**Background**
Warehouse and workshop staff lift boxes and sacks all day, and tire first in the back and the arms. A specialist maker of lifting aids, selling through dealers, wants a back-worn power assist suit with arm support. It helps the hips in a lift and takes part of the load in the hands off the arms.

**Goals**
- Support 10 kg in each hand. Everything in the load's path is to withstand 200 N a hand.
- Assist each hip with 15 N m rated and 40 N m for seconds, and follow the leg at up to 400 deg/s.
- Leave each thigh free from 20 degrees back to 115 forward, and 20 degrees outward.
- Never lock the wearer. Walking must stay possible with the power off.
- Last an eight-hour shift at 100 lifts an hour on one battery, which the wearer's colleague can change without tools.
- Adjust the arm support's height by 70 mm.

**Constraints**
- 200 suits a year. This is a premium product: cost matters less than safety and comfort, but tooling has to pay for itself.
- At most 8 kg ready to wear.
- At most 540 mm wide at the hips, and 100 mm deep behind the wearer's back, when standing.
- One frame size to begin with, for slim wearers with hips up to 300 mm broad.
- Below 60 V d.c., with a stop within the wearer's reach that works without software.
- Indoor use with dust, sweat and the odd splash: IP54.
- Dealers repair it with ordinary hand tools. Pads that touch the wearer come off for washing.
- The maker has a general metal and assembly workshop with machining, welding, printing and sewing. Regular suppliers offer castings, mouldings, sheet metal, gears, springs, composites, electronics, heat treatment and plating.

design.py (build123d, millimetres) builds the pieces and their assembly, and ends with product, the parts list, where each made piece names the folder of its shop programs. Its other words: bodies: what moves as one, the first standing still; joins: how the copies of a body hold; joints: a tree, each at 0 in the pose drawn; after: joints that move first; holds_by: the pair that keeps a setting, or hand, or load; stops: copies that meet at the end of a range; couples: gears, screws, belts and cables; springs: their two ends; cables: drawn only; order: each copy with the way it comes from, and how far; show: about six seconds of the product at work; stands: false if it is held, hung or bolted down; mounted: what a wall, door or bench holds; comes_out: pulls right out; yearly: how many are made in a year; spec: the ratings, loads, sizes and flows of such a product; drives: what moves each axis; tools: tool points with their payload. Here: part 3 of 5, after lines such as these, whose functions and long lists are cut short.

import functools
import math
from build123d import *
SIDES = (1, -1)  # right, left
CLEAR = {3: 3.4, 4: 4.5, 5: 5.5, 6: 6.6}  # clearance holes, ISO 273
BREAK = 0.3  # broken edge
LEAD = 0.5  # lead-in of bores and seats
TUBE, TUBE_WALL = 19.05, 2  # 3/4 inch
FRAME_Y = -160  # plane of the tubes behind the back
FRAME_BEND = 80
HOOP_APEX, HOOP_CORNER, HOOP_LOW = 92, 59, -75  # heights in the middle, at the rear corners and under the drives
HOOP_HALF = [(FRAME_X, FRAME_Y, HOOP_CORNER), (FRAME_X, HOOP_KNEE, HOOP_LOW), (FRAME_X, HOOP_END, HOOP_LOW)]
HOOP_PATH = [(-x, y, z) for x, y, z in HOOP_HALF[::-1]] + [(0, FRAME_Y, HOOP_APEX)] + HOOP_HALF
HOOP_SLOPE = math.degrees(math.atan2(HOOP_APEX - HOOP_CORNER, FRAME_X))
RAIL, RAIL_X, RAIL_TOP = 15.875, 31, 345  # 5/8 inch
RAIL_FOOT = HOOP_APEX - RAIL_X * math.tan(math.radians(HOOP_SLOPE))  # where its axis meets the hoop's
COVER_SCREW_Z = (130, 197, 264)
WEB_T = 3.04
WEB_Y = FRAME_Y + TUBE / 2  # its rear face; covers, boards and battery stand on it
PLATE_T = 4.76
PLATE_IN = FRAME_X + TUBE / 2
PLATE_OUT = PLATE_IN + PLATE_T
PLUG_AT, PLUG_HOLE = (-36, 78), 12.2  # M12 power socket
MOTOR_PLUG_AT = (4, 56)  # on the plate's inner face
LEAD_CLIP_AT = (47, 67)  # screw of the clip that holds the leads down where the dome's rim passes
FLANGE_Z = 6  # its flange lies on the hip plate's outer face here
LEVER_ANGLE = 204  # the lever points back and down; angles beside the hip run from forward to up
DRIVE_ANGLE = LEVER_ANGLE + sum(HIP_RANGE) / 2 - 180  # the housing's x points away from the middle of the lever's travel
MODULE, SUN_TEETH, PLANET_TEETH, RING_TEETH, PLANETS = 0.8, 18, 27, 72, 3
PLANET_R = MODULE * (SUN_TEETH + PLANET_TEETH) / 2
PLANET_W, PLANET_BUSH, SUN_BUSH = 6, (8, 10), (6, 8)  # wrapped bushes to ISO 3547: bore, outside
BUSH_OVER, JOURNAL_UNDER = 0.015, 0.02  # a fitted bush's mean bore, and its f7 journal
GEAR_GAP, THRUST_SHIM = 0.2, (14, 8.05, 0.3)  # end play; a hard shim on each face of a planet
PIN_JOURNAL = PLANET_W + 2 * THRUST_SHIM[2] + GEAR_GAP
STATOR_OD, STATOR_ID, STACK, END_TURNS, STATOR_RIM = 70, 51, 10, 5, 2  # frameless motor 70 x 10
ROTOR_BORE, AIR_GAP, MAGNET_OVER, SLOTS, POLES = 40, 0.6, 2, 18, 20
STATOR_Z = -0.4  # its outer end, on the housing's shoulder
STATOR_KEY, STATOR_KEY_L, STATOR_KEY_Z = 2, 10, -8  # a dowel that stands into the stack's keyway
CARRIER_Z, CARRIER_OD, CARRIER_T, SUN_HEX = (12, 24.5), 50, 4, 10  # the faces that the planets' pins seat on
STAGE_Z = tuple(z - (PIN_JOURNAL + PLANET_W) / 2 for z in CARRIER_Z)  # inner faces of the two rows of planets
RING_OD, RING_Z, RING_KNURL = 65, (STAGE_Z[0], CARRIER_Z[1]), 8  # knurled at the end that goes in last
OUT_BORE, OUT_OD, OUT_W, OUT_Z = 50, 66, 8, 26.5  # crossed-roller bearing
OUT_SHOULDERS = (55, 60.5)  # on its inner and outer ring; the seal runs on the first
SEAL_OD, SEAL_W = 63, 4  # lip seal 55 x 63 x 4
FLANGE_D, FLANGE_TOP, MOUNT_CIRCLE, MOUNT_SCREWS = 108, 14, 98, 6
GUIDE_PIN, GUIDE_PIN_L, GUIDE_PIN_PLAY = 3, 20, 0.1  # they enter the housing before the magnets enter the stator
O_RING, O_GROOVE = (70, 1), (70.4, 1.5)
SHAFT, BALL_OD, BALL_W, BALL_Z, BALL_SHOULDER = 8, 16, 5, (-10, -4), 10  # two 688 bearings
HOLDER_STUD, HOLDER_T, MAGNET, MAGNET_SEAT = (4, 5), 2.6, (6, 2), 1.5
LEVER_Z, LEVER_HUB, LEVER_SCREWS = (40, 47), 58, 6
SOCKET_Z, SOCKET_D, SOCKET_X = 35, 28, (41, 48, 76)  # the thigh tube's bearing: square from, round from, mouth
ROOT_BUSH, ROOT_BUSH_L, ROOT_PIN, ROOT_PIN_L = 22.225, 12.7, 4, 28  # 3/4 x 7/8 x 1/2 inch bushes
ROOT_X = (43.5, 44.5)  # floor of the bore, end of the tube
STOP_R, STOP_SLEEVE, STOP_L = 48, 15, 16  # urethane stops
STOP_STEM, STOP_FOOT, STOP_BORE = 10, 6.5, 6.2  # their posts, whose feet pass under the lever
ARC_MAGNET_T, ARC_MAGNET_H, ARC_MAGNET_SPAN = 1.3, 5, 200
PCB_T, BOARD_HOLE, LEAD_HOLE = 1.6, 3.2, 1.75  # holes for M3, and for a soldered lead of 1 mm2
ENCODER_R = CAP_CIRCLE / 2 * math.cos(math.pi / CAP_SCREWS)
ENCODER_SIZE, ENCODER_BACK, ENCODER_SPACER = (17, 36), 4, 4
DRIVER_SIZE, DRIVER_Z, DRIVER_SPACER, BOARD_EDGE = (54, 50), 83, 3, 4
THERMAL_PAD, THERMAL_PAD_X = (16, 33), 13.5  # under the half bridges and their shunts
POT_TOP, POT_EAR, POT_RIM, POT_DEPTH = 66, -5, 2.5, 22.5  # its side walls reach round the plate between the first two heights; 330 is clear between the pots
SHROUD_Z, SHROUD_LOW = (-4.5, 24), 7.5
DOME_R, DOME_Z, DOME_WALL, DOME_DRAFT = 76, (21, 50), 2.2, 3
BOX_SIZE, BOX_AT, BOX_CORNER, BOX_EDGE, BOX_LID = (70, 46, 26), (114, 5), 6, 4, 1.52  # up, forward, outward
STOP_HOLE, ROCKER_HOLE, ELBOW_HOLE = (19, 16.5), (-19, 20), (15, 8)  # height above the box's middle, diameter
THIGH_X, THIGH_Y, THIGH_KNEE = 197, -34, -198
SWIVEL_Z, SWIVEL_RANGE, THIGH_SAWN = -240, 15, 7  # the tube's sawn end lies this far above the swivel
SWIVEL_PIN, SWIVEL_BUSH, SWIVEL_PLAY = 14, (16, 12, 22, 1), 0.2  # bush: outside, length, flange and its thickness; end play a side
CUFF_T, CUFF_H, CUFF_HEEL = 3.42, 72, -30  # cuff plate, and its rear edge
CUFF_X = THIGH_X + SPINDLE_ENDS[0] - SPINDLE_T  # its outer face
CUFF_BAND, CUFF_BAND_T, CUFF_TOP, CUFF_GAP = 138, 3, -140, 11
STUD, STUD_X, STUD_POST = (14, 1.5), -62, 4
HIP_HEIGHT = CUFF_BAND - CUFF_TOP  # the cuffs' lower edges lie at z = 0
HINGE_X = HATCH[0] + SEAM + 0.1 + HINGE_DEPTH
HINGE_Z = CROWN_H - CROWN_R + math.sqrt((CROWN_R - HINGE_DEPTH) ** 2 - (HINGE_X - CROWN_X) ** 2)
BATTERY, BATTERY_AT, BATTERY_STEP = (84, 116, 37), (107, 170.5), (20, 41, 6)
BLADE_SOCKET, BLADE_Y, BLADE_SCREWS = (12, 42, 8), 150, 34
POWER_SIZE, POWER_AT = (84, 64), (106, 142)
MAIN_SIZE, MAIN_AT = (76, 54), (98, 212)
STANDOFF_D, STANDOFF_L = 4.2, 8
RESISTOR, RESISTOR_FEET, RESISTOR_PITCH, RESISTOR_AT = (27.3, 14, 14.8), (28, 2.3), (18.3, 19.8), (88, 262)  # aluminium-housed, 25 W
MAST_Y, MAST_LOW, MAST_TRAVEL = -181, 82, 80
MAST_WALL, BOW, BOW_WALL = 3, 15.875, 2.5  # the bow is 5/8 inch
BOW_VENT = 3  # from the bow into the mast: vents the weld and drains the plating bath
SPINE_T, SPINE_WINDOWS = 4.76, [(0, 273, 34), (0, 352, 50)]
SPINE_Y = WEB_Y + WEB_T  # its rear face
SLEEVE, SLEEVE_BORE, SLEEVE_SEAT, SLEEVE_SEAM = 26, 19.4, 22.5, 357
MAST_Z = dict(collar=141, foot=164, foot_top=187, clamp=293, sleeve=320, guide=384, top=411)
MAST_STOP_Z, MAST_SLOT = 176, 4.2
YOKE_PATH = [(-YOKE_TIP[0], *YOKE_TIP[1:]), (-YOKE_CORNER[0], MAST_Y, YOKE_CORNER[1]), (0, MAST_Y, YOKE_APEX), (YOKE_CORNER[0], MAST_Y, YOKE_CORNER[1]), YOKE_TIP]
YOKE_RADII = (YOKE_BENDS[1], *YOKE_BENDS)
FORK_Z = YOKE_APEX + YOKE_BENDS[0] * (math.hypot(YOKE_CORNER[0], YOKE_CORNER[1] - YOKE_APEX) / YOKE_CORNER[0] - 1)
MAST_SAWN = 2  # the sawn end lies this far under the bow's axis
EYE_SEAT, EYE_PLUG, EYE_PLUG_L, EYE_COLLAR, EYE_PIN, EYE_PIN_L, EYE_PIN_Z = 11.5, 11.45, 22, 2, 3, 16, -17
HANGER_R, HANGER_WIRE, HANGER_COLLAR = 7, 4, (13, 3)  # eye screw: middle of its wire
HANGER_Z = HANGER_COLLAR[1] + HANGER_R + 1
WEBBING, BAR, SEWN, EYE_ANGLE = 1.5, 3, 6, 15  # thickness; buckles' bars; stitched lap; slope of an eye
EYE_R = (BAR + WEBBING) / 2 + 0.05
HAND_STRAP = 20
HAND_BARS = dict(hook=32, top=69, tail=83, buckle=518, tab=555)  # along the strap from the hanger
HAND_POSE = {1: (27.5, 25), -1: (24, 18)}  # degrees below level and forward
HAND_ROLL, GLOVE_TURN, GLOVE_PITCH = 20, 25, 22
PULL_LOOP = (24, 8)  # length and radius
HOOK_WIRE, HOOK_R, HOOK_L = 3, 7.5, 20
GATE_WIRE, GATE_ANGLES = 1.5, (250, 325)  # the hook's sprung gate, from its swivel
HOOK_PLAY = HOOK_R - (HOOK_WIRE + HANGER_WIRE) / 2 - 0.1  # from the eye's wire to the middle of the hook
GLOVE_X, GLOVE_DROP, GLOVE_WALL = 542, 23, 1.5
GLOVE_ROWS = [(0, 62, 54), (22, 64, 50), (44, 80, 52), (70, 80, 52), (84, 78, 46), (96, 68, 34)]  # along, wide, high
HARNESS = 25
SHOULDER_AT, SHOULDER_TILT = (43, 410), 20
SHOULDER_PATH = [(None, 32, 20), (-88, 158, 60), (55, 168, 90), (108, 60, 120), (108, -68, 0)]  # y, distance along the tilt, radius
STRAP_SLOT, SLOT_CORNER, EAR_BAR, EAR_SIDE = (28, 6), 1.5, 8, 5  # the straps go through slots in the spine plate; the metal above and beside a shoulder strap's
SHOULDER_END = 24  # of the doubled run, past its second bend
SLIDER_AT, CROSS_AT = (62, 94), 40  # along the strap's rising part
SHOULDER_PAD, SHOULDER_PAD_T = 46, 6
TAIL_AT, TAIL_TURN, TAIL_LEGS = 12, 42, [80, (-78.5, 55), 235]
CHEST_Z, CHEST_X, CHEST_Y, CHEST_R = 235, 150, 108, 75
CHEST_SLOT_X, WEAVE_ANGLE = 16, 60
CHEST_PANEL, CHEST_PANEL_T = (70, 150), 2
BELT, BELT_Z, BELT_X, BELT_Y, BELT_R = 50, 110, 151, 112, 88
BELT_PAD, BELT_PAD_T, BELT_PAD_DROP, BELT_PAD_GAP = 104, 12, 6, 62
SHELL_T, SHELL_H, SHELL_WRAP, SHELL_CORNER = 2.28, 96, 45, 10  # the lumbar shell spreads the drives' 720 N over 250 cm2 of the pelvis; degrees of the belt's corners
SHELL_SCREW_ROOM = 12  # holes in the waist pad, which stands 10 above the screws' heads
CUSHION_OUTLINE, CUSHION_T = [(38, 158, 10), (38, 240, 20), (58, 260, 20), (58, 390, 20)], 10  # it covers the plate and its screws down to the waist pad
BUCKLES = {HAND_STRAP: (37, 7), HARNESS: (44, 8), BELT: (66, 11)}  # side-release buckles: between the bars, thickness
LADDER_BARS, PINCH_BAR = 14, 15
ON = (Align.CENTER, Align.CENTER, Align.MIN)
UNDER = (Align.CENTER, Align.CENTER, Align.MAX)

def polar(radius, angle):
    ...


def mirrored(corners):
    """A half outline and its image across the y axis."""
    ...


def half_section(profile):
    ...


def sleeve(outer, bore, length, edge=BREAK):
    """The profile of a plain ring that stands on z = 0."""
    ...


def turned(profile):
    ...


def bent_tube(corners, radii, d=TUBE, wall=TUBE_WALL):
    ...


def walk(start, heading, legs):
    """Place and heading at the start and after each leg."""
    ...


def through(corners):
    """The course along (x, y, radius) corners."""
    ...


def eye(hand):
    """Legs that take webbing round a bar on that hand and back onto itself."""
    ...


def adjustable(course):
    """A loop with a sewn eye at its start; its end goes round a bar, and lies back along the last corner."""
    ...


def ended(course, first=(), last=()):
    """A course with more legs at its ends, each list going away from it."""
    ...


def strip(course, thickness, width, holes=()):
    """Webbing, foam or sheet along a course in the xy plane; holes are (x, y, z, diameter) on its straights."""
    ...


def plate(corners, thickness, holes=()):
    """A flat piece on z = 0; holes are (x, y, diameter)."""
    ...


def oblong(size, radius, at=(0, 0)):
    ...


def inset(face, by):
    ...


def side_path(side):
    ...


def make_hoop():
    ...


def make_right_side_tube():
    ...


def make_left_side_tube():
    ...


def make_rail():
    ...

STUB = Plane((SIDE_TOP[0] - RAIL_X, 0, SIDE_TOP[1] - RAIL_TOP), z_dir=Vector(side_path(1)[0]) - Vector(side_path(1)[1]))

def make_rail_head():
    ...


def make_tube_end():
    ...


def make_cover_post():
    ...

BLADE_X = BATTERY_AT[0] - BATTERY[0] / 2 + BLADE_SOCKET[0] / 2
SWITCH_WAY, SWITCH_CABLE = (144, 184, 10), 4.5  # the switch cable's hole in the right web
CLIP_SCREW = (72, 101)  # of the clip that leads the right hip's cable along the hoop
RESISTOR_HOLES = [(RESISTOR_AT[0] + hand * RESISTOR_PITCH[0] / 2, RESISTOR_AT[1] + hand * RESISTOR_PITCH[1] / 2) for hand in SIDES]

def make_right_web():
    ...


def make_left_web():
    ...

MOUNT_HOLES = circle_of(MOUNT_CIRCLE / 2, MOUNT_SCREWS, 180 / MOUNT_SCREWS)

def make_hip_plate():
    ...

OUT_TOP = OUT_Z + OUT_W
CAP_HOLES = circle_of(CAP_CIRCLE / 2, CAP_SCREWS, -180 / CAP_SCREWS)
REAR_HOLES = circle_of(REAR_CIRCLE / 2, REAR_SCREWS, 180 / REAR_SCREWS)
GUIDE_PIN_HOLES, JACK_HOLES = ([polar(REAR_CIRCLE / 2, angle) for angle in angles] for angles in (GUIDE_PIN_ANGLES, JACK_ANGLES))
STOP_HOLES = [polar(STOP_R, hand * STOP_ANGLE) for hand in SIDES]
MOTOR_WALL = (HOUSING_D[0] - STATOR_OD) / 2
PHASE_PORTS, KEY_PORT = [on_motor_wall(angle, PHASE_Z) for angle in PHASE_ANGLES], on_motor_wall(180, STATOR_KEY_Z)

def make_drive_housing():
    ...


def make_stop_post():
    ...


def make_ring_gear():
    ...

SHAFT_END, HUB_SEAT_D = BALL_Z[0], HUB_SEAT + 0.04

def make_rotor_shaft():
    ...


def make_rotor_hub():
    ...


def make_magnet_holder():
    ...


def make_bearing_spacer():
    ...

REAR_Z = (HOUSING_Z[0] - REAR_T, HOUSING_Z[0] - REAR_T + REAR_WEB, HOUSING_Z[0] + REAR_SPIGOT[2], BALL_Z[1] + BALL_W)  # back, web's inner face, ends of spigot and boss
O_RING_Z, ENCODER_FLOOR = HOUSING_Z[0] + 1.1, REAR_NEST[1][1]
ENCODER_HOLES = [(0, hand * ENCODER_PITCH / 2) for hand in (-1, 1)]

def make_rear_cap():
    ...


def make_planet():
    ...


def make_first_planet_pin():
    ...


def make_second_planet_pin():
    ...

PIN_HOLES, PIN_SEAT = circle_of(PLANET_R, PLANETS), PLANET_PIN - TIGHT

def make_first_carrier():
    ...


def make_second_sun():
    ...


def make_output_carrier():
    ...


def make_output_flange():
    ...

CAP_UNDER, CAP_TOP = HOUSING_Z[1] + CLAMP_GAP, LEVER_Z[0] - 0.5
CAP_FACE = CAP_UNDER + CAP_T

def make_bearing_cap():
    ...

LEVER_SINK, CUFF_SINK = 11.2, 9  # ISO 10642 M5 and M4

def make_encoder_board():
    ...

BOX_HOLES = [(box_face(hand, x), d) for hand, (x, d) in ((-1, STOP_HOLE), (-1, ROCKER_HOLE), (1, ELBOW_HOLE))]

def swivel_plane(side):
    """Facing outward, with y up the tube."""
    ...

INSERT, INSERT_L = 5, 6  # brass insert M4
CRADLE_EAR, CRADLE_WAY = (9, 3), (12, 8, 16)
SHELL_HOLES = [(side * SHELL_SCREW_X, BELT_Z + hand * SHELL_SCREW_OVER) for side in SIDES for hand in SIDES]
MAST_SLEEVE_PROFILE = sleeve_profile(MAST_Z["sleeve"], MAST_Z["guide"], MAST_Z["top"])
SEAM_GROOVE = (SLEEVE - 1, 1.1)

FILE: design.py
def make_mast_sleeve():
    with BuildPart() as piece:
        revolve(half_section(MAST_SLEEVE_PROFILE), Axis.Z)
        with BuildSketch(Plane.XY.offset(SLEEVE_SEAM - MAST_Z["sleeve"])):
            Circle(SLEEVE)
            Circle(SEAM_GROOVE[0] / 2, mode=Mode.SUBTRACT)
        extrude(amount=SEAM_GROOVE[1] / 2, both=True, mode=Mode.SUBTRACT)
    return piece.part


MAST_L = FORK_Z - MAST_LOW
MAST_SLOT_Z = (MAST_STOP_Z - MAST_LOW - MAST_TRAVEL + 0.1, MAST_STOP_Z - MAST_LOW - 0.1)


def make_mast_tube():
    with BuildPart() as mast:
        with BuildSketch():
            Circle(TUBE / 2)
            Circle(TUBE / 2 - MAST_WALL, mode=Mode.SUBTRACT)
        extrude(amount=MAST_L - MAST_SAWN)
        with Locations((0, 0, MAST_L)):
            Cylinder(BOW / 2 + 0.02, 2 * TUBE, rotation=(0, 90, 0), mode=Mode.SUBTRACT)  # cope for the bow
        with BuildSketch(Plane((0, 0, sum(MAST_SLOT_Z) / 2), x_dir=(0, 0, 1), z_dir=(0, 1, 0))):
            SlotCenterToCenter(MAST_SLOT_Z[1] - MAST_SLOT_Z[0], MAST_SLOT)
        extrude(amount=TUBE, mode=Mode.SUBTRACT)
    return mast.part


def tip_plane(side):
    """On the yoke's end, facing out of the tube, with x up."""
    tip, corner = (Vector(p) for p in (YOKE_PATH[::side][-1], YOKE_PATH[::side][-2]))
    way = (tip - corner).normalized()
    return Plane(tip, x_dir=Vector(0, 0, 1) - way * way.Z, z_dir=way)


def make_yoke():
    with BuildPart() as yoke:
        add(bent_tube(YOKE_PATH, YOKE_RADII, BOW, BOW_WALL))
        with Locations(*[tip_plane(side) for side in SIDES]):
            Cylinder(EYE_SEAT / 2, EYE_PLUG_L + 2, align=UNDER, mode=Mode.SUBTRACT)
        with Locations(*[tip_plane(side).offset(EYE_PIN_Z) for side in SIDES]):
            Cylinder(EYE_PIN / 2, 2 * TUBE, rotation=(0, 90, 0), mode=Mode.SUBTRACT)
        with Locations((0, MAST_Y, FORK_Z)):
            Cylinder(BOW_VENT / 2, BOW, align=UNDER, mode=Mode.SUBTRACT)
    return yoke.part


EYE_THREAD = 13

EYE_PROFILE = ([(EYE_PLUG, -EYE_PLUG_L, 1), (EYE_PLUG, 0), (BOW - 0.2, 0), (BOW - 0.2, EYE_COLLAR, 1)],
               [(0, -EYE_PLUG_L), (0, EYE_COLLAR - EYE_THREAD - 3.5), (5, EYE_COLLAR - EYE_THREAD - 2), (5, EYE_COLLAR - EYE_THREAD), (6, EYE_COLLAR - EYE_THREAD), (6, EYE_COLLAR)])


def make_end_eye():
    with BuildPart() as plug:
        revolve(half_section(EYE_PROFILE), Axis.Z)
        with Locations((0, 0, EYE_PIN_Z)):
            Cylinder(EYE_PIN / 2, 2 * TUBE, rotation=(0, 90, 0), mode=Mode.SUBTRACT)
    return plug.part


# ================================================================ straps and pads
def between(bar, other, level):
    return (HAND_BARS[bar], level), 0, [HAND_BARS[other] - HAND_BARS[bar]]


GLOVE_PALM = GLOVE_ROWS[2]
GLOVE_BAND_X = GLOVE_X + (GLOVE_ROWS[2][0] + GLOVE_ROWS[3][0]) / 2
TAB_ON_BAND = Vector(GLOVE_BAND_X, -GLOVE_DROP) + Vector(polar(GLOVE_PALM[2] / 2 + 1.5 * WEBBING, 90 + GLOVE_PITCH))
TAB_KNEE = TAB_ON_BAND.X - (TAB_ON_BAND.Y + EYE_R) / math.tan(math.radians(GLOVE_PITCH))
HANGER_STRIP = dict(course=ended(between("hook", "top", -EYE_R), eye(-1), eye(1)), thickness=WEBBING, width=HAND_STRAP)
HAND_STRIP = dict(course=ended(between("tail", "buckle", EYE_R), eye(1)[:3] + [2, (-100, 3), PULL_LOOP[0], (200, PULL_LOOP[1]), PULL_LOOP[0] - 2], eye(-1)), thickness=WEBBING, width=HAND_STRAP)
TAB_STRIP = dict(course=ended(through([(HAND_BARS["tab"], -EYE_R, 0), (TAB_KNEE, -EYE_R, 3), (*tuple(TAB_ON_BAND + Vector(polar(HAND_STRAP / 2, GLOVE_PITCH)))[:2], 0)]), eye(-1)),
                 thickness=WEBBING, width=HAND_STRAP)
PALM_R, PALM_FLAT = (GLOVE_PALM[2] + WEBBING) / 2, GLOVE_PALM[1] - GLOVE_PALM[2]
GLOVE_BAND_STRIP = dict(course=((-0.2, PALM_R), 180, [PALM_FLAT / 2 - 0.2, (180, PALM_R), PALM_FLAT, (180, PALM_R), PALM_FLAT / 2 - 0.2]), thickness=WEBBING, width=HAND_STRAP)

HARNESS_Y = SPINE_Y + SPINE_T + WEBBING / 2  # middle of webbing that lies on the spine plate
WRAP_R, LAYER = (SPINE_T + WEBBING) / 2, WEBBING + 0.05
SHOULDER_COURSE = through([(HARNESS_Y, STRAP_SLOT[1] / 2, 0), (HARNESS_Y, *SHOULDER_PATH[0][1:]), *SHOULDER_PATH[1:]])
SHOULDER_STATIONS = walk(*SHOULDER_COURSE)


def doubled_run():
    """Legs from the plate's front through the slot, up behind the plate, and back along the strap through both sliders, where the free end is drawn tight."""
    rise, (turn, radius), straight, (second, wide) = SHOULDER_COURSE[2][:4]
    lean, step = math.radians(-turn), 2 * WRAP_R - LAYER
    return [(-180, WRAP_R), rise - step / math.tan(lean), (turn, radius + LAYER), straight + step / math.sin(lean), (second, wide + LAYER), SHOULDER_END]


SHOULDER_STRIP = dict(course=ended(SHOULDER_COURSE, doubled_run()), thickness=WEBBING, width=HARNESS)


def shoulder_pad_course():
    """Under the strap, from the end of its rising part over the shoulder."""
    under, legs = (WEBBING + SHOULDER_PAD_T) / 2, SHOULDER_COURSE[2]
    at, way = SHOULDER_STATIONS[3]
    return at + Vector(polar(under, way - 90)) - Vector(polar(SHOULDER_PAD_T, way)), way, [SHOULDER_PAD_T, *[(leg[0], leg[1] - under) if isinstance(leg, tuple) else leg for leg in legs[3:7]]]


SHOULDER_PAD_STRIP = dict(course=shoulder_pad_course(), thickness=SHOULDER_PAD_T, width=SHOULDER_PAD)


def shoulder_plane(side):
    """The tilted plane that a shoulder strap runs in: x forward, y along the tilt."""
    up = Vector(side * math.sin(math.radians(SHOULDER_TILT)), 0, math.cos(math.radians(SHOULDER_TILT)))
    return Plane((side * SHOULDER_AT[0], 0, SHOULDER_AT[1]), x_dir=(0, 1, 0), z_dir=Vector(0, 1, 0).cross(up))


def on_shoulder_strap(side, leg, along):
    """A frame on the strap's middle: x along it, y away from the wearer."""
    at, way = SHOULDER_STATIONS[leg]
    return shoulder_plane(side).location * Pos(at) * Rot(0, 0, way) * Pos(along, 0, 0)


def cross_strap():
    """Plane and course of the strap that joins the two shoulder straps behind the neck."""
    frames = [Plane(on_shoulder_strap(side, 2, CROSS_AT) * Pos(0, -WEBBING - 0.02, 0)) for side in SIDES]
    plane = Plane((frames[0].origin + frames[1].origin) / 2, x_dir=(1, 0, 0), z_dir=frames[0].y_dir.cross(frames[1].y_dir))
    middle, normal = (plane.to_local_coords(p) for p in (frames[0].origin, frames[0].origin + frames[0].y_dir))
    along = Vector(0, 0, 1).cross(normal - middle)
    along *= math.copysign(HARNESS / 2 + 3, along.X)
    half = [(*tuple(middle - along * 1.5)[:2], HARNESS), (*tuple(middle + along * 0.7)[:2], 0)]
    return plane, through([(-x, y, r) for x, y, r in half[::-1]] + half)


CROSS_STRIP = dict(course=cross_strap()[1], thickness=WEBBING, width=HARNESS)
TAIL_STRIP = dict(course=((-HARNESS / 2, 0), 0, TAIL_LEGS), thickness=WEBBING, width=HARNESS)
CHEST_BUCKLE_Y = (HARNESS_Y + CHEST_Y) / 2
WEAVE_RUN = WRAP_R / math.tan(math.radians(WEAVE_ANGLE))
CHEST_BACK = mirrored([(-CHEST_X, HARNESS_Y, CHEST_R), (-CHEST_SLOT_X - WEAVE_RUN, HARNESS_Y, EYE_R), (WEAVE_RUN - CHEST_SLOT_X, HARNESS_Y - 2 * WRAP_R, EYE_R)])  # in at one slot and out at the other
CHEST_STRIP = dict(course=adjustable(through([(-CHEST_X, CHEST_BUCKLE_Y - BUCKLES[HARNESS][0] / 2, 0), *CHEST_BACK, (CHEST_X, CHEST_Y, CHEST_R), (-CHEST_X, CHEST_Y, CHEST_R), (-CHEST_X, CHEST_BUCKLE_Y + BUCKLES[HARNESS][0] / 2, 0)])),
                   thickness=WEBBING, width=HARNESS)


def round_waist(by, gap):
    """From the front on the left, round the back, to the front on the right, this far inside the belt."""
    return through(mirrored([(-gap, BELT_Y - by, 0), (by - BELT_X, BELT_Y - by, BELT_R - by), (by - BELT_X, HARNESS_Y + by, BELT_R - by)]))


BELT_STRIP = dict(course=adjustable(round_waist(0, BUCKLES[BELT][0] / 2)), thickness=WEBBING, width=BELT)
SHELL_IN = (WEBBING + SHELL_T) / 2
SHELL_WING = (SHELL_WRAP, BELT_R - SHELL_IN)
SHELL_STRIP = dict(course=ended(((BELT_R - BELT_X, HARNESS_Y + SHELL_IN), 0, [2 * (BELT_X - BELT_R)]), [(-SHELL_WING[0], SHELL_WING[1])], [SHELL_WING]), thickness=SHELL_T, width=SHELL_H,
                   holes=[(x, HARNESS_Y + SHELL_IN, z - BELT_Z + BELT_PAD_DROP, CLEAR[4]) for x, z in SHELL_HOLES])
BELT_PAD_IN = SHELL_T + (WEBBING + BELT_PAD_T) / 2
BELT_PAD_STRIP = dict(course=round_waist(BELT_PAD_IN, BELT_PAD_GAP - BELT_PAD_T), thickness=BELT_PAD_T, width=BELT_PAD,
                      holes=[(x, HARNESS_Y + BELT_PAD_IN, z, SHELL_SCREW_ROOM) for x, y, z, d in SHELL_STRIP["holes"]])
PANEL_OUTLINE = oblong(CHEST_PANEL, 12)


def make_lumbar_shell():
    with BuildPart() as shell:
        add(strip(**SHELL_STRIP))
        fillet(shell.edges().filter_by(lambda e: abs(e.length - SHELL_T) < 0.01), SHELL_CORNER)
    return shell.part


def make_hanger_strap():
    return strip(**HANGER_STRIP)


def make_hand_strap():
    return strip(**HAND_STRIP)


def make_glove_tab():
    return strip(**TAB_STRIP)


def make_glove_band():
    return strip(**GLOVE_BAND_STRIP)


def make_shoulder_strap():
    return strip(**SHOULDER_STRIP)


def make_shoulder_pad():
    return strip(**SHOULDER_PAD_STRIP)


def make_cross_strap():
    return strip(**CROSS_STRIP)


def make_strap_tail():
    return strip(**TAIL_STRIP)


def make_chest_strap():
    return strip(**CHEST_STRIP)


def make_chest_panel():
    return plate(PANEL_OUTLINE, CHEST_PANEL_T)


def make_waist_belt():
    return strip(**BELT_STRIP)


def make_waist_pad():
    return strip(**BELT_PAD_STRIP)


def make_back_cushion():
    return plate(mirrored(CUSHION_OUTLINE), CUSHION_T)


# ================================================================ bought parts
HEADS = {"ISO4762": {3: (5.5, 3, 2.5), 4: (7, 4, 3), 5: (8.5, 5, 4), 6: (10, 6, 5)}, "ISO7380": {3: (5.7, 1.65, 2), 4: (7.6, 2.2, 2.5), 5: (9.5, 2.75, 3), 6: (10.5, 3.3, 4)},
         "ISO10642": {3: (6.72, 1.86, 2), 4: (8.96, 2.48, 2.5), 5: (LEVER_SINK, 3.1, 3)}}  # diameter, height, key
FLATS = {4: (7, 2.8)}  # ISO 4017 head: across flats, height
HANGER_THREAD = 11
TAPPING = (2.9, 9.5, 5.5, 2.4)
WASHERS, PENNY_WASHER, SPACER = {4: (9, 4.3, 0.8), 6: (12, 6.4, 1.6)}, (18, 6.4, 1.6), (6, 3.2)  # ISO 7089; ISO 7093 M6
WIRE_SEAL, MOTOR_PLUG, MOTOR_PLUG_PITCH = (4, 1.6, 4), (20, 12, 5.2), 3.5
BATTERY_GRIP = ((14, 26, 9), 10, 26)  # two finger recesses, their middle and their pitch
BALL_RACE, OUT_RACE = 10.6, 58  # where the rings of each bearing meet
STOP_BUTTON = dict(thread=16, collar=(20, 5), head=(30, 14), rise=27, travel=4, ring=(20, 4), neck=9.5, deep=28, tabs=6, pitch=(8, 10))
ROCKER = dict(bezel=(23, 2), ball=16.6, tip=10, deep=14, tabs=8)
PLUG = dict(thread=12, flats=15, flange=3, nose=9, tail=11, ring=(16, 10), body=(13, 30), arm=26)  # M12 L-coded
ELBOW = dict(body=(11, 9), arm=(8, 14), barb=0.5)
INLINE, INLINE_BOOT, INLINE_AT, TIE = (28, 12, 11), (8, 5), (30, 25), (2.5, 1)  # the connector lies this many degrees into the hoop's rear bend, and round it
TUBE_TIE = (105, 110)  # the switch cable is tied this far down from the side tube's corner, and so many degrees round it
CLIP = dict(bore=6, wall=1.5, wide=8, reach=8)
TUBE_PLUG = (2, 10, 0.5)  # head, shank and oversize
FINGERS, THUMB = (19, 5, 18.5), (22, 26, 40)  # 3 more than the diameter, length and 2 more than the pitch; diameter, length and spread


def hexagon(flats, height):
    with BuildPart() as prism:
        with BuildSketch():
            RegularPolygon(flats / 2, 6, major_radius=False)
        extrude(amount=height)
    return prism.part


def socket_screw(outside, key):
    top = outside[-1][1]
    with BuildPart() as screw:
        revolve(half_section((outside, [(0, outside[0][1]), (0, top)])), Axis.Z)
        with Locations((0, 0, top - key / 2)):
            add(hexagon(key, key), mode=Mode.SUBTRACT)
    return screw.part


def make_screw(standard, d, length):
    across, high, key = HEADS[standard][d]
    head = {"ISO4762": [(d, 0), (across, 0), (across, high, d / 10)], "ISO10642": [(d, -high), (across, 0)],
            "ISO7380": [(d, 0), (across, 0), (across, 0.15 * high), (0.85 * across, 0.55 * high), (0.55 * across, high)]}[standard]
    return socket_screw([(d, -length, 0.12 * d), *head], key)


def make_eye_screw():
    across, high = HANGER_COLLAR
    with BuildPart() as screw:
        add(turned(([(6, -HANGER_THREAD, 0.6), (6, 0), (across, 0), (across, high, 1)], [(0, -HANGER_THREAD), (0, high)])))
        with Locations((0, 0, HANGER_Z)):
            Torus(HANGER_R, HANGER_WIRE / 2, rotation=(90, 0, 0))
    return screw.part


def make_tapping_screw():
    d, length, across, high = TAPPING
    return socket_screw([(0.6, -length), (d, 0.8 * d - length), (d, 0), (across, 0), (across, high, 0.9)], 2)


def make_hexagon_bolt(d, length):
    with BuildPart() as bolt:
        add(hexagon(*FLATS[d]))
        Cylinder(d / 2, length, align=UNDER)
    return bolt.part


def make_nut(d, flats, height):
    with BuildPart() as nut:
        add(hexagon(flats, height))
        Hole(d / 2)
    return nut.part


def make_ring(outer, bore, length, edge=0):
    """Pins, bushes, spacers, washers, magnets and the rings of bearings."""
    return turned(sleeve(outer, bore, length, edge))


def make_insert():
    return turned(([(INSERT, -INSERT_L), (INSERT, 0)], [(4, -INSERT_L), (4, 0)]))


def make_spring_pin(d, length):
    with BuildPart() as pin:
        with Locations((0, 0, -length)):
            add(make_ring(d, 0.6 * d, length, d / 20))
        Box(0.12 * d, d, 2 * length, align=(Align.CENTER, Align.MAX, Align.CENTER), mode=Mode.SUBTRACT)
    return pin.part


def make_swivel_bush():
    outer, length, flange, thick = SWIVEL_BUSH
    return turned(([(outer, thick - length, LEAD), (outer, 0), (flange, 0), (flange, thick)], [(SWIVEL_PIN + 0.05, thick - length), (SWIVEL_PIN + 0.05, thick)]))


def make_o_ring():
    with BuildPart() as ring:
        Torus((O_GROOVE[0] + O_RING[1]) / 2, O_RING[1] / 2)
    return ring.part


def make_lip_seal():
    lip = OUT_SHOULDERS[0]
    return turned(([(SEAL_OD, 0, BREAK), (SEAL_OD, SEAL_W)], [(SEAL_OD - 2, 0), (SEAL_OD - 2, SEAL_W - 1), (lip + 3, SEAL_W - 1), (lip + 3, LEAD), (lip, 1), (lip + 1.5, SEAL_W)]))


def make_stator_stack():
    with BuildPart() as stack:
        add(make_ring(STATOR_OD, STATOR_ID, STACK))
        with PolarLocations(STATOR_ID / 2, SLOTS):
            Box(2.4, 1.2, 2 * STACK, mode=Mode.SUBTRACT)  # slot mouths between the teeth
        with Locations((-STATOR_OD / 2, 0)):
            Box(2 * (STATOR_KEY_L - MOTOR_WALL + BREAK), STATOR_KEY + 0.1, 2 * STACK, mode=Mode.SUBTRACT)  # keyway
    return stack.part


def make_stator_windings():
    outer, inner = STATOR_OD - 2 * STATOR_RIM, STATOR_ID + 2.6
    with BuildPart() as windings:
        with Locations((0, 0, -END_TURNS), (0, 0, STACK)):
            add(make_ring(outer, inner, END_TURNS))
        ends = windings.edges().filter_by(GeomType.CIRCLE).group_by(Axis.Z)
        chamfer(ends[0] + ends[-1], 0.3 * END_TURNS)
        with Locations((0, 0, -END_TURNS), (0, 0, STACK + END_TURNS)):
            with PolarLocations((outer + inner) / 4, SLOTS):
                Box(STACK, 1, 1.5 * END_TURNS, mode=Mode.SUBTRACT)  # between the coils
    return windings.part


def make_motor_rotor():
    outer, length = STATOR_ID - 2 * AIR_GAP, STACK + 2 * MAGNET_OVER
    with BuildPart() as rotor:
        with Locations((0, 0, -MAGNET_OVER)):
            add(make_ring(outer, ROTOR_BORE, length))
        with PolarLocations(outer / 2, POLES):
            Box(0.55 * (outer - ROTOR_BORE), 0.5, 2 * length, mode=Mode.SUBTRACT)  # between the magnets
    return rotor.part


def make_arc_magnet():
    with BuildPart() as magnet:
        revolve(half_section(sleeve(LEVER_HUB + 2 * ARC_MAGNET_T, LEVER_HUB, ARC_MAGNET_H, 0)), Axis.Z, ARC_MAGNET_SPAN)
    return magnet.part


def make_blade_socket():
    with BuildPart() as socket:
        Box(*BLADE_SOCKET[:2], CRADLE_EAR[1], align=ON)
        Box(BLADE_SOCKET[0], BLADE_SCREWS - 8, BLADE_SOCKET[2], align=ON)
        with GridLocations(0, 8, 1, 3):  # plus, thermistor, minus
            Box(6.3, 0.8, 2 * BLADE_SOCKET[2], align=ON)
        with GridLocations(0, BLADE_SCREWS, 1, 2):
            Hole(CLEAR[3] / 2)
    return socket.part


RESISTOR_TAG = 11


def make_brake_resistor():
    length, wide, high = RESISTOR
    with BuildPart() as resistor:
        Box(*RESISTOR, align=ON)
        fillet(resistor.edges().filter_by(Axis.X).group_by(Axis.Z)[-1], 3)
        Box(length, *RESISTOR_FEET, align=ON)
        with Locations((0, 0, high / 2)):
            Cylinder(1, length + 2 * RESISTOR_TAG, rotation=(0, 90, 0))
        with Locations(*[(x - RESISTOR_AT[0], y - RESISTOR_AT[1]) for x, y in RESISTOR_HOLES]):
            Hole(BOARD_HOLE / 2)
    return resistor.part


def make_battery():
    with BuildPart() as pack:
        Box(*BATTERY, align=ON)
        with Locations(*[(-BATTERY[0] / 2, hand * BATTERY[1] / 2, BATTERY[2]) for hand in SIDES]):  # the latches pass over these steps
            Box(*[2 * v for v in BATTERY_STEP], mode=Mode.SUBTRACT)
        fillet(pack.edges().filter_by(Axis.Z).filter_by(lambda e: abs(e.center().X) > BATTERY[0] / 2 - 1), 3)
        chamfer(pack.edges().group_by(Axis.Z)[0], 1)
        with Locations((BATTERY_GRIP[1], 0, BATTERY[2])):
            with GridLocations(BATTERY_GRIP[2], 0, 2, 1):
                Box(*BATTERY_GRIP[0], align=UNDER, mode=Mode.SUBTRACT)
        with Locations((BATTERY_AT[0] - BLADE_X, BLADE_Y - BATTERY_AT[1])):
            Box(BLADE_SOCKET[0] + 1, BLADE_SOCKET[1] + 1, BLADE_SOCKET[2] + LEAD, align=ON, mode=Mode.SUBTRACT)
            with GridLocations(0, 8, 1, 3):
                Box(7, 0.8, 2 * BLADE_SOCKET[2] + 1, align=ON, mode=Mode.SUBTRACT)
    return pack.part


def make_thermal_pad():
    return plate(oblong(THERMAL_PAD, 0), DRIVER_SPACER)


def make_hip_socket():
    with BuildPart() as socket:
        with Locations((0, 0, -PLATE_T - PLUG["flange"])):  # it goes in from the board's side, and comes out with the board
            add(hexagon(PLUG["flats"], PLUG["flange"]))
        with Locations((0, 0, -PLUG["tail"])):
            Cylinder(PLUG["thread"] / 2, PLUG["tail"] + PLUG["nose"], align=ON)
    return socket.part


def make_plug_ring():
    return make_ring(PLUG["ring"][0], PLUG["thread"], PLUG["ring"][1], LEAD)


PLUG_ARM_Z = PLUG["body"][1] - PLUG["body"][0] / 2
PLUG_RING_Z = PLUG["flange"] + LEAD


def make_plug_body():
    d, high = PLUG["body"]
    neck = PLUG_RING_Z + PLUG["ring"][1]
    with BuildPart() as body:
        add(turned(([(PLUG["thread"], PLUG["nose"]), (PLUG["thread"], neck), (d, neck), (d, high, 2)], [(0, PLUG["nose"]), (0, high)])))
        with Locations(Plane((0, 0, PLUG_ARM_Z), z_dir=(1, 0, 0))):
            Cone(d / 2 - LEAD, d / 2 - 2, PLUG["arm"], align=ON)
    return body.part


def make_stop_body():
    (collar, high), thread = STOP_BUTTON["collar"], STOP_BUTTON["thread"]
    floor = high - STOP_BUTTON["travel"] - 1
    return turned(([(thread, -STOP_BUTTON["neck"]), (thread, 0), (collar, 0), (collar, high, 1)], [(0, -STOP_BUTTON["neck"]), (0, floor), (thread - 2.7, floor), (thread - 2.7, high)]))


def make_stop_head():
    (across, high), rise = STOP_BUTTON["head"], STOP_BUTTON["rise"]
    with BuildPart() as head:
        with Locations((0, 0, rise)):
            Cylinder(across / 2, high, align=UNDER)
            fillet(head.edges().group_by(Axis.Z)[-1], high / 2)
            Cylinder(STOP_BUTTON["thread"] / 2 - 1.5, rise - STOP_BUTTON["collar"][1] + 1, align=UNDER)
    return head.part


def make_stop_contacts():
    side = STOP_BUTTON["collar"][0]
    with BuildPart() as contacts:
        with Locations((0, 0, -STOP_BUTTON["neck"])):
            Box(side, side, 6, align=UNDER)
            fillet(contacts.edges().filter_by(Axis.Z), 2)
            Box(side - 2.5, side - 2.5, STOP_BUTTON["deep"] - STOP_BUTTON["neck"], align=UNDER)
        with Locations((0, 0, -STOP_BUTTON["deep"])):
            with GridLocations(*STOP_BUTTON["pitch"], 2, 2):
                Box(2.8, 0.5, STOP_BUTTON["tabs"], align=UNDER)
    return contacts.part


def make_rocker_body():
    with BuildPart() as body:
        Cylinder(ROCKER["bezel"][0] / 2, ROCKER["bezel"][1], align=ON)
        fillet(body.edges().group_by(Axis.Z)[-1], ROCKER["bezel"][1] / 2)
        Cylinder(ROCKER_HOLE[1] / 2 - 0.15, ROCKER["deep"], align=UNDER)
        with BuildSketch(Plane.XZ.offset(-2.5)):  # sprung wings behind the wall
            with Locations((0, -DOME_WALL - 0.05)):
                Trapezoid(ROCKER_HOLE[1] + 1, ROCKER["deep"] - 4, 85, rotation=180, align=(Align.CENTER, Align.MIN))
        extrude(amount=5)
        Sphere(ROCKER["ball"] / 2 + 0.2, mode=Mode.SUBTRACT)
        with Locations((0, 0, -ROCKER["deep"])):
            with GridLocations(0, 7, 1, 2):
                Box(4.8, 0.8, ROCKER["tabs"], align=UNDER)
    return body.part


def make_rocker():
    ball = ROCKER["ball"]
    with BuildPart() as rocker:
        Sphere(ball / 2, -30, 90, align=Align.NONE)
        for hand, side in ((1, Align.MIN), (-1, Align.MAX)):
            with Locations(Location((0, 0, ROCKER["bezel"][1]), (hand * ROCKER["tip"], 0, 0))):
                Box(2 * ball, 2 * ball, ball, align=(Align.CENTER, side, Align.MIN), mode=Mode.SUBTRACT)
    return rocker.part


ELBOW_Z = ELBOW["body"][1] - ELBOW["arm"][0] / 2 - LEAD


def make_cable_elbow():
    (d, high), hole = ELBOW["body"], ELBOW_HOLE[1] - 0.1
    with BuildPart() as elbow:
        add(turned(([(hole - 1, -2 * DOME_WALL), (hole + 2 * ELBOW["barb"], -DOME_WALL), (hole, -DOME_WALL), (hole, 0), (d, 0), (d, high)], [(0, -2 * DOME_WALL), (0, high)])))
        fillet(elbow.edges().group_by(Axis.Z)[-1], 3)
        with Locations(Plane((0, 0, ELBOW_Z), z_dir=(0, 1, 0))):
            Cone(ELBOW["arm"][0] / 2 - LEAD, ELBOW["arm"][0] / 2 - 1, ELBOW["arm"][1], align=ON)
    return elbow.part


def make_grommet():
    hole, barb, lip = SWITCH_WAY[2], SWITCH_WAY[2] + 2, SWITCH_WAY[2] + 4
    return turned(([(hole - 1, -WEB_T - 1.5), (barb, -WEB_T), (hole, -WEB_T), (hole, 0), (lip, 0), (lip, 1.5, LEAD)], [(SWITCH_CABLE - 0.1, -WEB_T - 1.5), (SWITCH_CABLE - 0.1, 1.5)]))


def make_cable_clip():
    outer = CLIP["bore"] / 2 + CLIP["wall"]
    with BuildPart() as clip:
        with BuildSketch(Plane.XZ):
            with Locations((-CLIP["wide"] / 2, 0)):
                Rectangle(CLIP["wide"] / 2 + CLIP["reach"], 2 * CLIP["wall"], align=Align.MIN)
            with Locations((CLIP["reach"], outer)):
                Circle(outer)
                Circle(CLIP["bore"] / 2, mode=Mode.SUBTRACT)
        extrude(amount=CLIP["wide"] / 2, both=True)
        Hole(CLEAR[3] / 2)
    return clip.part


def make_tube_plug(wall):
    head, shank, squeeze = TUBE_PLUG
    d = TUBE - 2 * wall + squeeze
    return turned(([(TUBE - 0.2, -head, 1), (TUBE - 0.2, 0), (d, 0), (d, shank, 1)], [(0, -head), (0, 0), (d - 3, 0), (d - 3, shank)]))


def make_motor_connector():
    with BuildPart() as connector:
        Box(*MOTOR_PLUG, align=ON)
        fillet(connector.edges().filter_by(Axis.X).group_by(Axis.Z)[-1], 2)
    return connector.part


def make_inline_connector():
    with BuildPart() as connector:
        Box(*INLINE)
        fillet(connector.edges().filter_by(Axis.X), 2)
        Cylinder(INLINE_BOOT[0] / 2, INLINE[0] + 2 * INLINE_BOOT[1], rotation=(0, 90, 0))
        with Locations((-INLINE[0] / 8, 0, INLINE[2] / 2)):  # its catch
            Box(INLINE[0] / 2, INLINE[1] / 2, 1.5, align=ON)
    return connector.part


def make_cable_tie(held, corner):
    """Round a frame tube and what lies on it."""
    with BuildSketch() as bundle:
        Circle(TUBE / 2 + 0.05)
        with Locations((0, (TUBE + held[1]) / 2)):
            RectangleRounded(*held, corner)
        make_hull()
    with BuildPart() as tie:
        with BuildSketch():
            add(inset(bundle.sketch, -TIE[1]))
            with Locations((0, -TUBE / 2 - 2)):
                Rectangle(5, 3.6)
            add(bundle.sketch, mode=Mode.SUBTRACT)
        extrude(amount=TIE[0] / 2, both=True)
    return tie.part


# Strap fittings: x along the strap, y out of its face, z across it.
def cheeks_and_bars(width, x0, x1, bars, thick=BAR + 1, weave=0):
    with BuildPart() as fitting:
        for hand in SIDES:
            with BuildSketch(Plane.XY.offset(hand * (width / 2 + LEAD))):
                with Locations(((x0 + x1) / 2, 0)):
                    SlotOverall(x1 - x0 + thick, thick)
            extrude(amount=hand * 2.5)
        with Locations(*[(x, weave if x else -weave) for x in bars]):
            Cylinder(BAR / 2, width + 2)
    return fitting.part


def make_ladder_lock(width):
    return cheeks_and_bars(width, -LADDER_BARS / 2 - 4, LADDER_BARS / 2 + 4, (-LADDER_BARS / 2, 0, LADDER_BARS / 2))


def make_slider():
    return cheeks_and_bars(HARNESS, -LADDER_BARS / 2, LADDER_BARS / 2, (-LADDER_BARS / 2, 0, LADDER_BARS / 2), 2 * BAR + WEBBING + LAYER + 1, (BAR + WEBBING + LAYER) / 2)


def make_buckle_socket(width):
    span, thick = BUCKLES[width]
    with BuildPart() as socket:
        with Locations((2 * EYE_R - span / 2, 0)):
            Box(0.75 * span - 2 * EYE_R, thick, width + 6, align=(Align.MIN, Align.CENTER, Align.CENTER))
        fillet(socket.edges(), 1.5)
        add(cheeks_and_bars(width, -span / 2, 3 * EYE_R - span / 2, [-span / 2]))
        with Locations(*[(0, 0, hand * (width / 2 + 4)) for hand in SIDES]):  # bays where fingers reach the prongs
            Cylinder(span / 6, 2 * thick, rotation=(90, 0, 0), mode=Mode.SUBTRACT)
        Box(span / 2, thick - 3, width + 2, mode=Mode.SUBTRACT)
    return socket.part


def make_buckle_plug(width, adjusting=False):
    span, thick = BUCKLES[width]
    with BuildPart() as plug:
        with Locations((span / 4, 0)):
            Box(span / 4 - 2 * EYE_R + 1, thick - 1, width + 6, align=(Align.MIN, Align.CENTER, Align.CENTER))
        add(cheeks_and_bars(width, span / 4 + BAR, span / 2 + PINCH_BAR * adjusting, [span / 2], 2 * BAR if adjusting else BAR + 1))
        if adjusting:  # the loaded run traps the free end against this edge
            with Locations((span / 2 + PINCH_BAR, LAYER + WEBBING / 2 - EYE_R)):
                Box(BAR, BAR * 2 / 3, width + 2, align=(Align.CENTER, Align.MIN, Align.CENTER))
        with Locations(*[(LEAD, 0, k * (width / 2 - 1)) for k in (-1, 0, 1)]):
            Box(span / 2, thick - 3.2, BAR)
    return plug.part


def hook_arc(wire, start, end):
    with BuildPart() as arc:
        with BuildSketch(Plane(polar(HOOK_R, start), z_dir=polar(1, start + 90))):
            Circle(wire / 2)
        revolve(axis=Axis.Z, revolution_arc=end - start)
    return arc.part


def make_hook_gate():
    return hook_arc(GATE_WIRE, *GATE_ANGLES)


def make_snap_hook():
    with BuildPart() as hook:
        add(hook_arc(HOOK_WIRE, GATE_ANGLES[1], GATE_ANGLES[0] + 360))
        with Locations(Plane((HOOK_R, 0, 0), z_dir=(1, 0, 0))):
            add(turned(([(HOOK_WIRE - 0.4, 0), (HOOK_WIRE + 1, 4), (2 * HOOK_WIRE + 1, 6), (2 * HOOK_WIRE + 1, HOOK_L - HOOK_R, LEAD)], [(0, 0), (0, HOOK_L - HOOK_R)])))
    return hook.part


def make_hook_loop():
    with BuildPart() as loop:
        with Locations((HOOK_L, 0)):
            Box(BAR, BAR + 1, HAND_STRAP + 6, align=(Align.MIN, Align.CENTER, Align.CENTER))
        add(cheeks_and_bars(HAND_STRAP, HOOK_L + BAR, HAND_BARS["hook"], [HAND_BARS["hook"]]))
    return loop.part


def glove_body(side, wall):
    with BuildPart() as hand:
        for along, wide, high in GLOVE_ROWS:
            with BuildSketch(Plane((min(along, GLOVE_ROWS[-1][0] - wall), 0, 0), x_dir=(0, 0, 1), z_dir=(1, 0, 0))):
                SlotOverall(wide - 2 * wall, high - 2 * wall)
        loft(ruled=True)
    with BuildPart() as digits:
        for k in (-1.5, -0.5, 0.5, 1.5):  # the fingers curl toward the palm
            with Locations(Plane((GLOVE_ROWS[-2][0] - 4, 0, k * (FINGERS[2] - 2)), z_dir=(0.5, -1, 0))):
                Cylinder(FINGERS[0] / 2 - 1.5 - wall, GLOVE_ROWS[-2][2] / 2 + FINGERS[1] + wall, align=ON)
        with Locations(Plane((GLOVE_ROWS[1][0], 0, -side * THUMB[0] / 2), z_dir=(0.2, -1, -side * math.tan(math.radians(THUMB[2]))))):
            Cylinder(THUMB[0] / 2 - wall, THUMB[1] + THUMB[0] / 2 + wall, align=ON)
    return [hand.part, *digits.solids()]


def make_glove(side):
    with BuildPart() as glove:
        add(glove_body(side, 0))
        add(glove_body(side, GLOVE_WALL), mode=Mode.SUBTRACT)
    return glove.part


def make_cuff_stud():
    with BuildPart() as stud:
        add(plate(oblong((STUD[0], STUD[0]), 2), STUD[1]))
        Cone(STUD[0] / 3, STUD[0] / 5, 2 * STUD[1], align=ON)
        Cylinder(STUD_POST / 2, WEBBING, align=UNDER)
    return stud.part


# ================================================================ where everything stands
WORN = Pos(0, 0, HIP_HEIGHT)
FLIP = Rot(180, 0, 0)
BACK = WORN * Plane((0, WEB_Y, 0), x_dir=(1, 0, 0), z_dir=(0, -1, 0)).location  # the covers' frame
SPINE = BACK * Pos(0, 0, WEB_Y - SPINE_Y - SPINE_T)  # on the spine plate's front face
HINGE = BACK * Plane((-HINGE_X, 0, HINGE_Z), z_dir=(0, 1, 0)).location
BOX_PLACE = WORN * Plane((PLATE_OUT + SHROUD_Z[1] + BOX_LID, BOX_AT[1], BOX_AT[0]), x_dir=(0, 0, 1), z_dir=(1, 0, 0)).location
STOP_PLACE, ROCKER_PLACE, ELBOW_PLACE = (BOX_PLACE * face.location for face, d in BOX_HOLES)
POWER_PLACE, MAIN_PLACE = (BACK * Pos(*at, STANDOFF_L - WEB_T) for at in (POWER_AT, MAIN_AT))
STATOR_PLACE = Pos(0, 0, STATOR_Z) * FLIP
ENCODER_PLACES = [Pos(0, 0, ENCODER_FLOOR - ENCODER_SPACER - PCB_T), Pos(ENCODER_R, 0, CAP_FACE + ENCODER_SPACER + PCB_T) * FLIP]  # at the rotor, at the lever
ROOT_BUSH_X = (ROOT_X[0], SOCKET_X[2] - ROOT_BUSH_L)
BAND_Z = CUFF_TOP - CUFF_BAND / 2


def shroud(side, angle=90):
    """On the hip plate's outer face: z runs outward, x points at that angle."""
    return WORN * Plane((side * PLATE_OUT, 0, 0), x_dir=(0, *polar(1, angle)), z_dir=(side, 0, 0)).location


def drive(side):
    return shroud(side, DRIVE_ANGLE) * up(-FLANGE_Z)


def lever(side):
    return shroud(side, LEVER_ANGLE) * up(-FLANGE_Z)


def driver(side):
    """Its x points forward on both sides."""
    return shroud(side) * Pos(DRIVER_Z, 0, DRIVER_SPACER) * Rot(0, 0, -side * 90)


def pot(side):
    return shroud(side) * Pos(0, 0, POT_RIM) * FLIP

def plug(side):
    return WORN * Plane((side * PLATE_IN, *PLUG_AT), x_dir=(0, -1, 0), z_dir=(-side, 0, 0)).location


def motor_plug(side):
    return WORN * Plane((side * PLATE_IN, *MOTOR_PLUG_AT), x_dir=(0, 1, 0), z_dir=(-side, 0, 0)).location


def lead_clip(side):
    return WORN * Plane((side * PLATE_OUT, *LEAD_CLIP_AT), x_dir=(0, -1, 0), z_dir=(side, 0, 0)).location


def tube_ends(side):
    """Facing into the open ends of hoop and side tube."""
    return [WORN * Plane(path[-1], z_dir=Vector(path[-2]) - Vector(path[-1])).location for path in (HOOP_PATH[::side], side_path(side))]


def swivel(side):
    return WORN * swivel_plane(side).location


def cuff(side, z=SWIVEL_Z):
    return WORN * Pos(side * (CUFF_X - CUFF_T), THIGH_Y, z) * Rot(0, 90 - side * 90, 0)


def rail(side, z=RAIL_FOOT):
    return WORN * Pos(side * RAIL_X, FRAME_Y, z) * Rot(0, 0, 90 - side * 90)


def mast(z):
    return WORN * Pos(0, MAST_Y, z)


def tip(side):
    return WORN * tip_plane(side).location


def hook_seat(side):
    """In the eye's wire, where the hook bears: x along the hand strap, z along the wire."""
    droop, forward = (polar(1, angle) for angle in HAND_POSE[side])
    along, eye_plane = Vector(side * droop[0] * forward[0], droop[0] * forward[1], -droop[1]), tip_plane(side).offset(EYE_COLLAR + HANGER_Z)
    outward = (along - eye_plane.y_dir * along.dot(eye_plane.y_dir)).normalized()
    return WORN * Plane(eye_plane.origin + outward * HANGER_R, x_dir=along, z_dir=along.cross(outward)).location


def hanger(side):
    """In the hook's ring, which hangs in the eye and can follow the strap all round."""
    return hook_seat(side) * Pos(HOOK_PLAY, 0, 0)


def hand(side):
    """The hand strap's frame, rolled on the hook's swivel."""
    ring = Plane(hanger(side))
    return Plane(ring.origin, x_dir=ring.x_dir, z_dir=ring.x_dir.cross(Vector(0, 0, 1))).location * Rot(-side * HAND_ROLL, 0, 0)


def palm(side):
    return hand(side) * Pos(GLOVE_BAND_X, -GLOVE_DROP, 0) * Rot(0, 0, GLOVE_PITCH) * Rot(0, side * GLOVE_TURN, 0)


def on_hoop(side, degrees, roll):
    """On the axis of the hoop's rear bend: x runs along it toward the hip, z out of the bend and rolled toward the top."""
    apex, corner, knee = (Vector(side * x, y, z) for x, y, z in [(0, FRAME_Y, HOOP_APEX), *HOOP_HALF[:2]])
    before, after = (corner - apex).normalized(), (knee - corner).normalized()
    inward = (after - before * after.dot(before)).normalized()
    centre = corner - before * HOOP_TANGENT + inward * FRAME_BEND
    cos, sin = polar(1, degrees)
    return WORN * Plane(centre + (before * sin - inward * cos) * FRAME_BEND, x_dir=before * cos + inward * sin, z_dir=before * sin - inward * cos).location * Rot(-side * roll, 0, 0)


HOOP_TANGENT = FRAME_BEND * math.tan(math.radians((Vector(HOOP_HALF[0]) - Vector(0, FRAME_Y, HOOP_APEX)).get_angle(Vector(HOOP_HALF[1]) - Vector(HOOP_HALF[0])) / 2))
INLINE_PLACE = on_hoop(1, *INLINE_AT) * Pos(-INLINE[0] / 3, 0, (TUBE + INLINE[2]) / 2)
SIDE_RUN = (Vector(side_path(1)[2]) - Vector(side_path(1)[1])).normalized()
TUBE_TIE_PLACE = WORN * Plane(Vector(side_path(1)[1]) + SIDE_RUN * TUBE_TIE[0], x_dir=SIDE_RUN.cross(Vector(0, 0, 1)), z_dir=SIDE_RUN).location * Rot(0, 0, TUBE_TIE[1])
TAIL_PLACE = WORN * on_shoulder_strap(1, 4, TAIL_AT) * Pos(0, WEBBING + LAYER, 0) * Rot(0, -90 - TAIL_TURN, 0)


def both(frame, *places):
    """Those places in the frame of each side, the right side first."""
    return [frame(side) * place for side in SIDES for place in places or [Pos()]]


def up(z):
    return Pos(0, 0, z)


def spots(points, z=0, turn=Pos()):
    return [Pos(x, y, z) * turn for x, y in points]


def on_back(points, z=0, turn=Pos(), frame=BACK):
    return [frame * place for place in spots(points, z, turn)]


def each_side(points):
    return [(side * x, y) for side in SIDES for x, y in points]


def planet_places(stage):
    return [Rot(0, 0, 360 * k / PLANETS) * Pos(PLANET_R, 0, STAGE_Z[stage]) for k in range(PLANETS)]


def copies(piece, places):
    return [place * piece for place in places]


HOOP_CLIP_PLACE = BACK * Pos(CLIP_SCREW) * Rot(0, 0, -90 - HOOP_SLOPE)
CLIP_PLACES = [*both(lead_clip), HOOP_CLIP_PLACE]
COVER_SCREWS = each_side([(RAIL_X, z) for z in COVER_SCREW_Z])
BUCKLE_PLACES = {HAND_STRAP: both(hand, Pos((HAND_BARS["buckle"] + HAND_BARS["tab"]) / 2, 0, 0)), HARNESS: [WORN * Pos(-CHEST_X - EYE_R, CHEST_BUCKLE_Y, CHEST_Z) * Rot(0, 0, 90)],
                 BELT: [WORN * Pos(0, BELT_Y + EYE_R, BELT_Z)]}

if __name__ == "__main__":
    assembly = Compound(children=[
        WORN * make_hoop(),  # Hoop-1
        WORN * make_right_side_tube(),  # Right side tube-1
        WORN * make_left_side_tube(),  # Left side tube-1
        *copies(make_rail(), both(rail)),  # Rail
        *copies(make_rail_head(), [rail(side, RAIL_TOP) for side in SIDES]),  # Rail head
        *copies(make_tube_end(), [rail(side, RAIL_TOP) * STUB.location for side in SIDES]),  # Tube end
        *copies(make_cover_post(), on_back(COVER_SCREWS, (TUBE + RAIL) / 2)),  # Cover post
        BACK * up(-WEB_T) * make_right_web(),  # Right web-1
        BACK * Rot(0, 180, 0) * make_left_web(),  # Left web-1
        *copies(make_tube_plug(TUBE_WALL), tube_ends(1) + tube_ends(-1)),  # Tube plug
        *copies(make_hip_plate(), [shroud(1) * up(-PLATE_T), shroud(-1) * FLIP]),  # Hip plate

        *copies(make_drive_housing(), both(drive)),  # Drive housing
        *copies(make_ring_gear(), both(drive, up(RING_Z[0]))),  # Ring gear
        *copies(make_ring(STATOR_KEY, 0, STATOR_KEY_L, 0.2), both(drive, KEY_PORT.location * FLIP)),  # Stator key
        *copies(make_ring(OUT_OD, OUT_RACE + 0.1, OUT_W, BREAK), both(drive, up(OUT_Z))),  # Output bearing outer ring
        *copies(make_ring(OUT_RACE, OUT_BORE, OUT_W, BREAK), both(drive, up(OUT_Z))),  # Output bearing inner ring
        *copies(make_output_carrier(), both(lever)),  # Output carrier
        *copies(make_second_planet_pin(), both(lever, *spots(PIN_HOLES, CARRIER_Z[1]))),  # Second planet pin
        *copies(make_first_planet_pin(), both(lever, *spots(PIN_HOLES, CARRIER_Z[0]))),  # First planet pin
        *copies(make_planet(), both(lever, *planet_places(0), *planet_places(1))),  # Planet
        *copies(make_ring(PLANET_BUSH[1], PLANET_BUSH[0] + BUSH_OVER, PLANET_W, BREAK), both(lever, *planet_places(0), *planet_places(1))),  # Planet bush
        *copies(make_ring(SUN_BUSH[1], SUN_BUSH[0] + BUSH_OVER, PLANET_W, BREAK), both(lever, up(CARRIER_Z[1]))),  # Sun bush
        *copies(make_ring(*THRUST_SHIM), both(lever, *[place for z in CARRIER_Z for under in (PIN_JOURNAL, THRUST_SHIM[2]) for place in spots(PIN_HOLES, z - under)])),  # Thrust shim
        *copies(make_first_carrier(), both(lever, up(CARRIER_Z[0]))),  # First carrier
        *copies(make_second_sun(), both(lever)),  # Second sun
        *copies(make_bearing_cap(), both(drive)),  # Bearing cap
        *copies(make_screw("ISO7380", 3, 8), both(drive, *spots(CAP_HOLES[2:], CAP_FACE))),  # Bearing cap screw
        *copies(make_lip_seal(), both(drive, up(CAP_TOP - SEAL_W))),  # Lip seal
        *copies(make_output_flange(), both(lever, up(OUT_TOP))),  # Output flange
        *copies(make_stator_stack(), both(drive, STATOR_PLACE)),  # Stator stack
        *copies(make_stator_windings(), both(drive, STATOR_PLACE)),  # Stator windings
        *copies(make_motor_rotor(), both(lever, STATOR_PLACE)),  # Motor rotor
        *copies(make_rotor_hub(), both(lever)),  # Rotor hub
        *copies(make_rotor_shaft(), both(lever)),  # Rotor shaft
        *copies(make_ring(BALL_OD, BALL_RACE, BALL_W), both(drive, *map(up, BALL_Z))),  # Rotor bearing outer ring
        *copies(make_ring(BALL_RACE, SHAFT, BALL_W), both(drive, *map(up, BALL_Z))),  # Rotor bearing inner ring
        *copies(make_bearing_spacer(), both(drive, up(BALL_Z[0] + BALL_W))),  # Bearing spacer
        *copies(make_magnet_holder(), both(lever, up(SHAFT_END))),  # Magnet holder
        *copies(make_ring(MAGNET[0], 0, MAGNET[1], 0.2), both(lever, up(SHAFT_END - HOLDER_T + MAGNET_SEAT - MAGNET[1]))),  # Rotor magnet
        *copies(make_rear_cap(), both(drive)),  # Rear cap
        *copies(make_ring(GUIDE_PIN, 0, GUIDE_PIN_L, BREAK), both(drive, *spots(GUIDE_PIN_HOLES, REAR_Z[0]))),  # Guide pin
        *copies(make_o_ring(), both(drive, up(O_RING_Z))),  # O-ring
        *copies(make_ring(*WIRE_SEAL, BREAK), both(drive, *[port.location * FLIP for port in PHASE_PORTS])),  # Wire seal
        *copies(make_screw("ISO10642", 3, 8), both(drive, *spots(REAR_HOLES, REAR_Z[0], FLIP))),  # Rear cap screw
        *copies(make_encoder_board(), both(drive, *ENCODER_PLACES)),  # Encoder board
        *copies(make_ring(*SPACER, ENCODER_SPACER), both(drive, *spots(ENCODER_HOLES, ENCODER_FLOOR, FLIP), *spots(CAP_HOLES[:2], CAP_FACE))),  # Encoder spacer
        *copies(make_screw("ISO7380", 3, 10), both(drive, *[ENCODER_PLACES[0] * place for place in spots(ENCODER_HOLES, 0, FLIP)])),  # Rotor encoder screw
        *copies(make_screw("ISO7380", 3, 12), both(drive, *[ENCODER_PLACES[1] * place for place in spots(ENCODER_HOLES, 0, FLIP)])),  # Lever encoder screw
        *copies(make_screw("ISO4762", 5, 12), both(drive, *spots(MOUNT_HOLES, FLANGE_Z - PLATE_T, FLIP))),  # Drive screw
        *copies(make_stop_post(), both(drive, *spots(STOP_HOLES, FLANGE_TOP))),  # Stop post
        *copies(make_ring(STOP_SLEEVE, STOP_STEM, STOP_L - STOP_FOOT, LEAD), both(drive, *spots(STOP_HOLES, FLANGE_TOP + STOP_FOOT))),  # Stop buffer
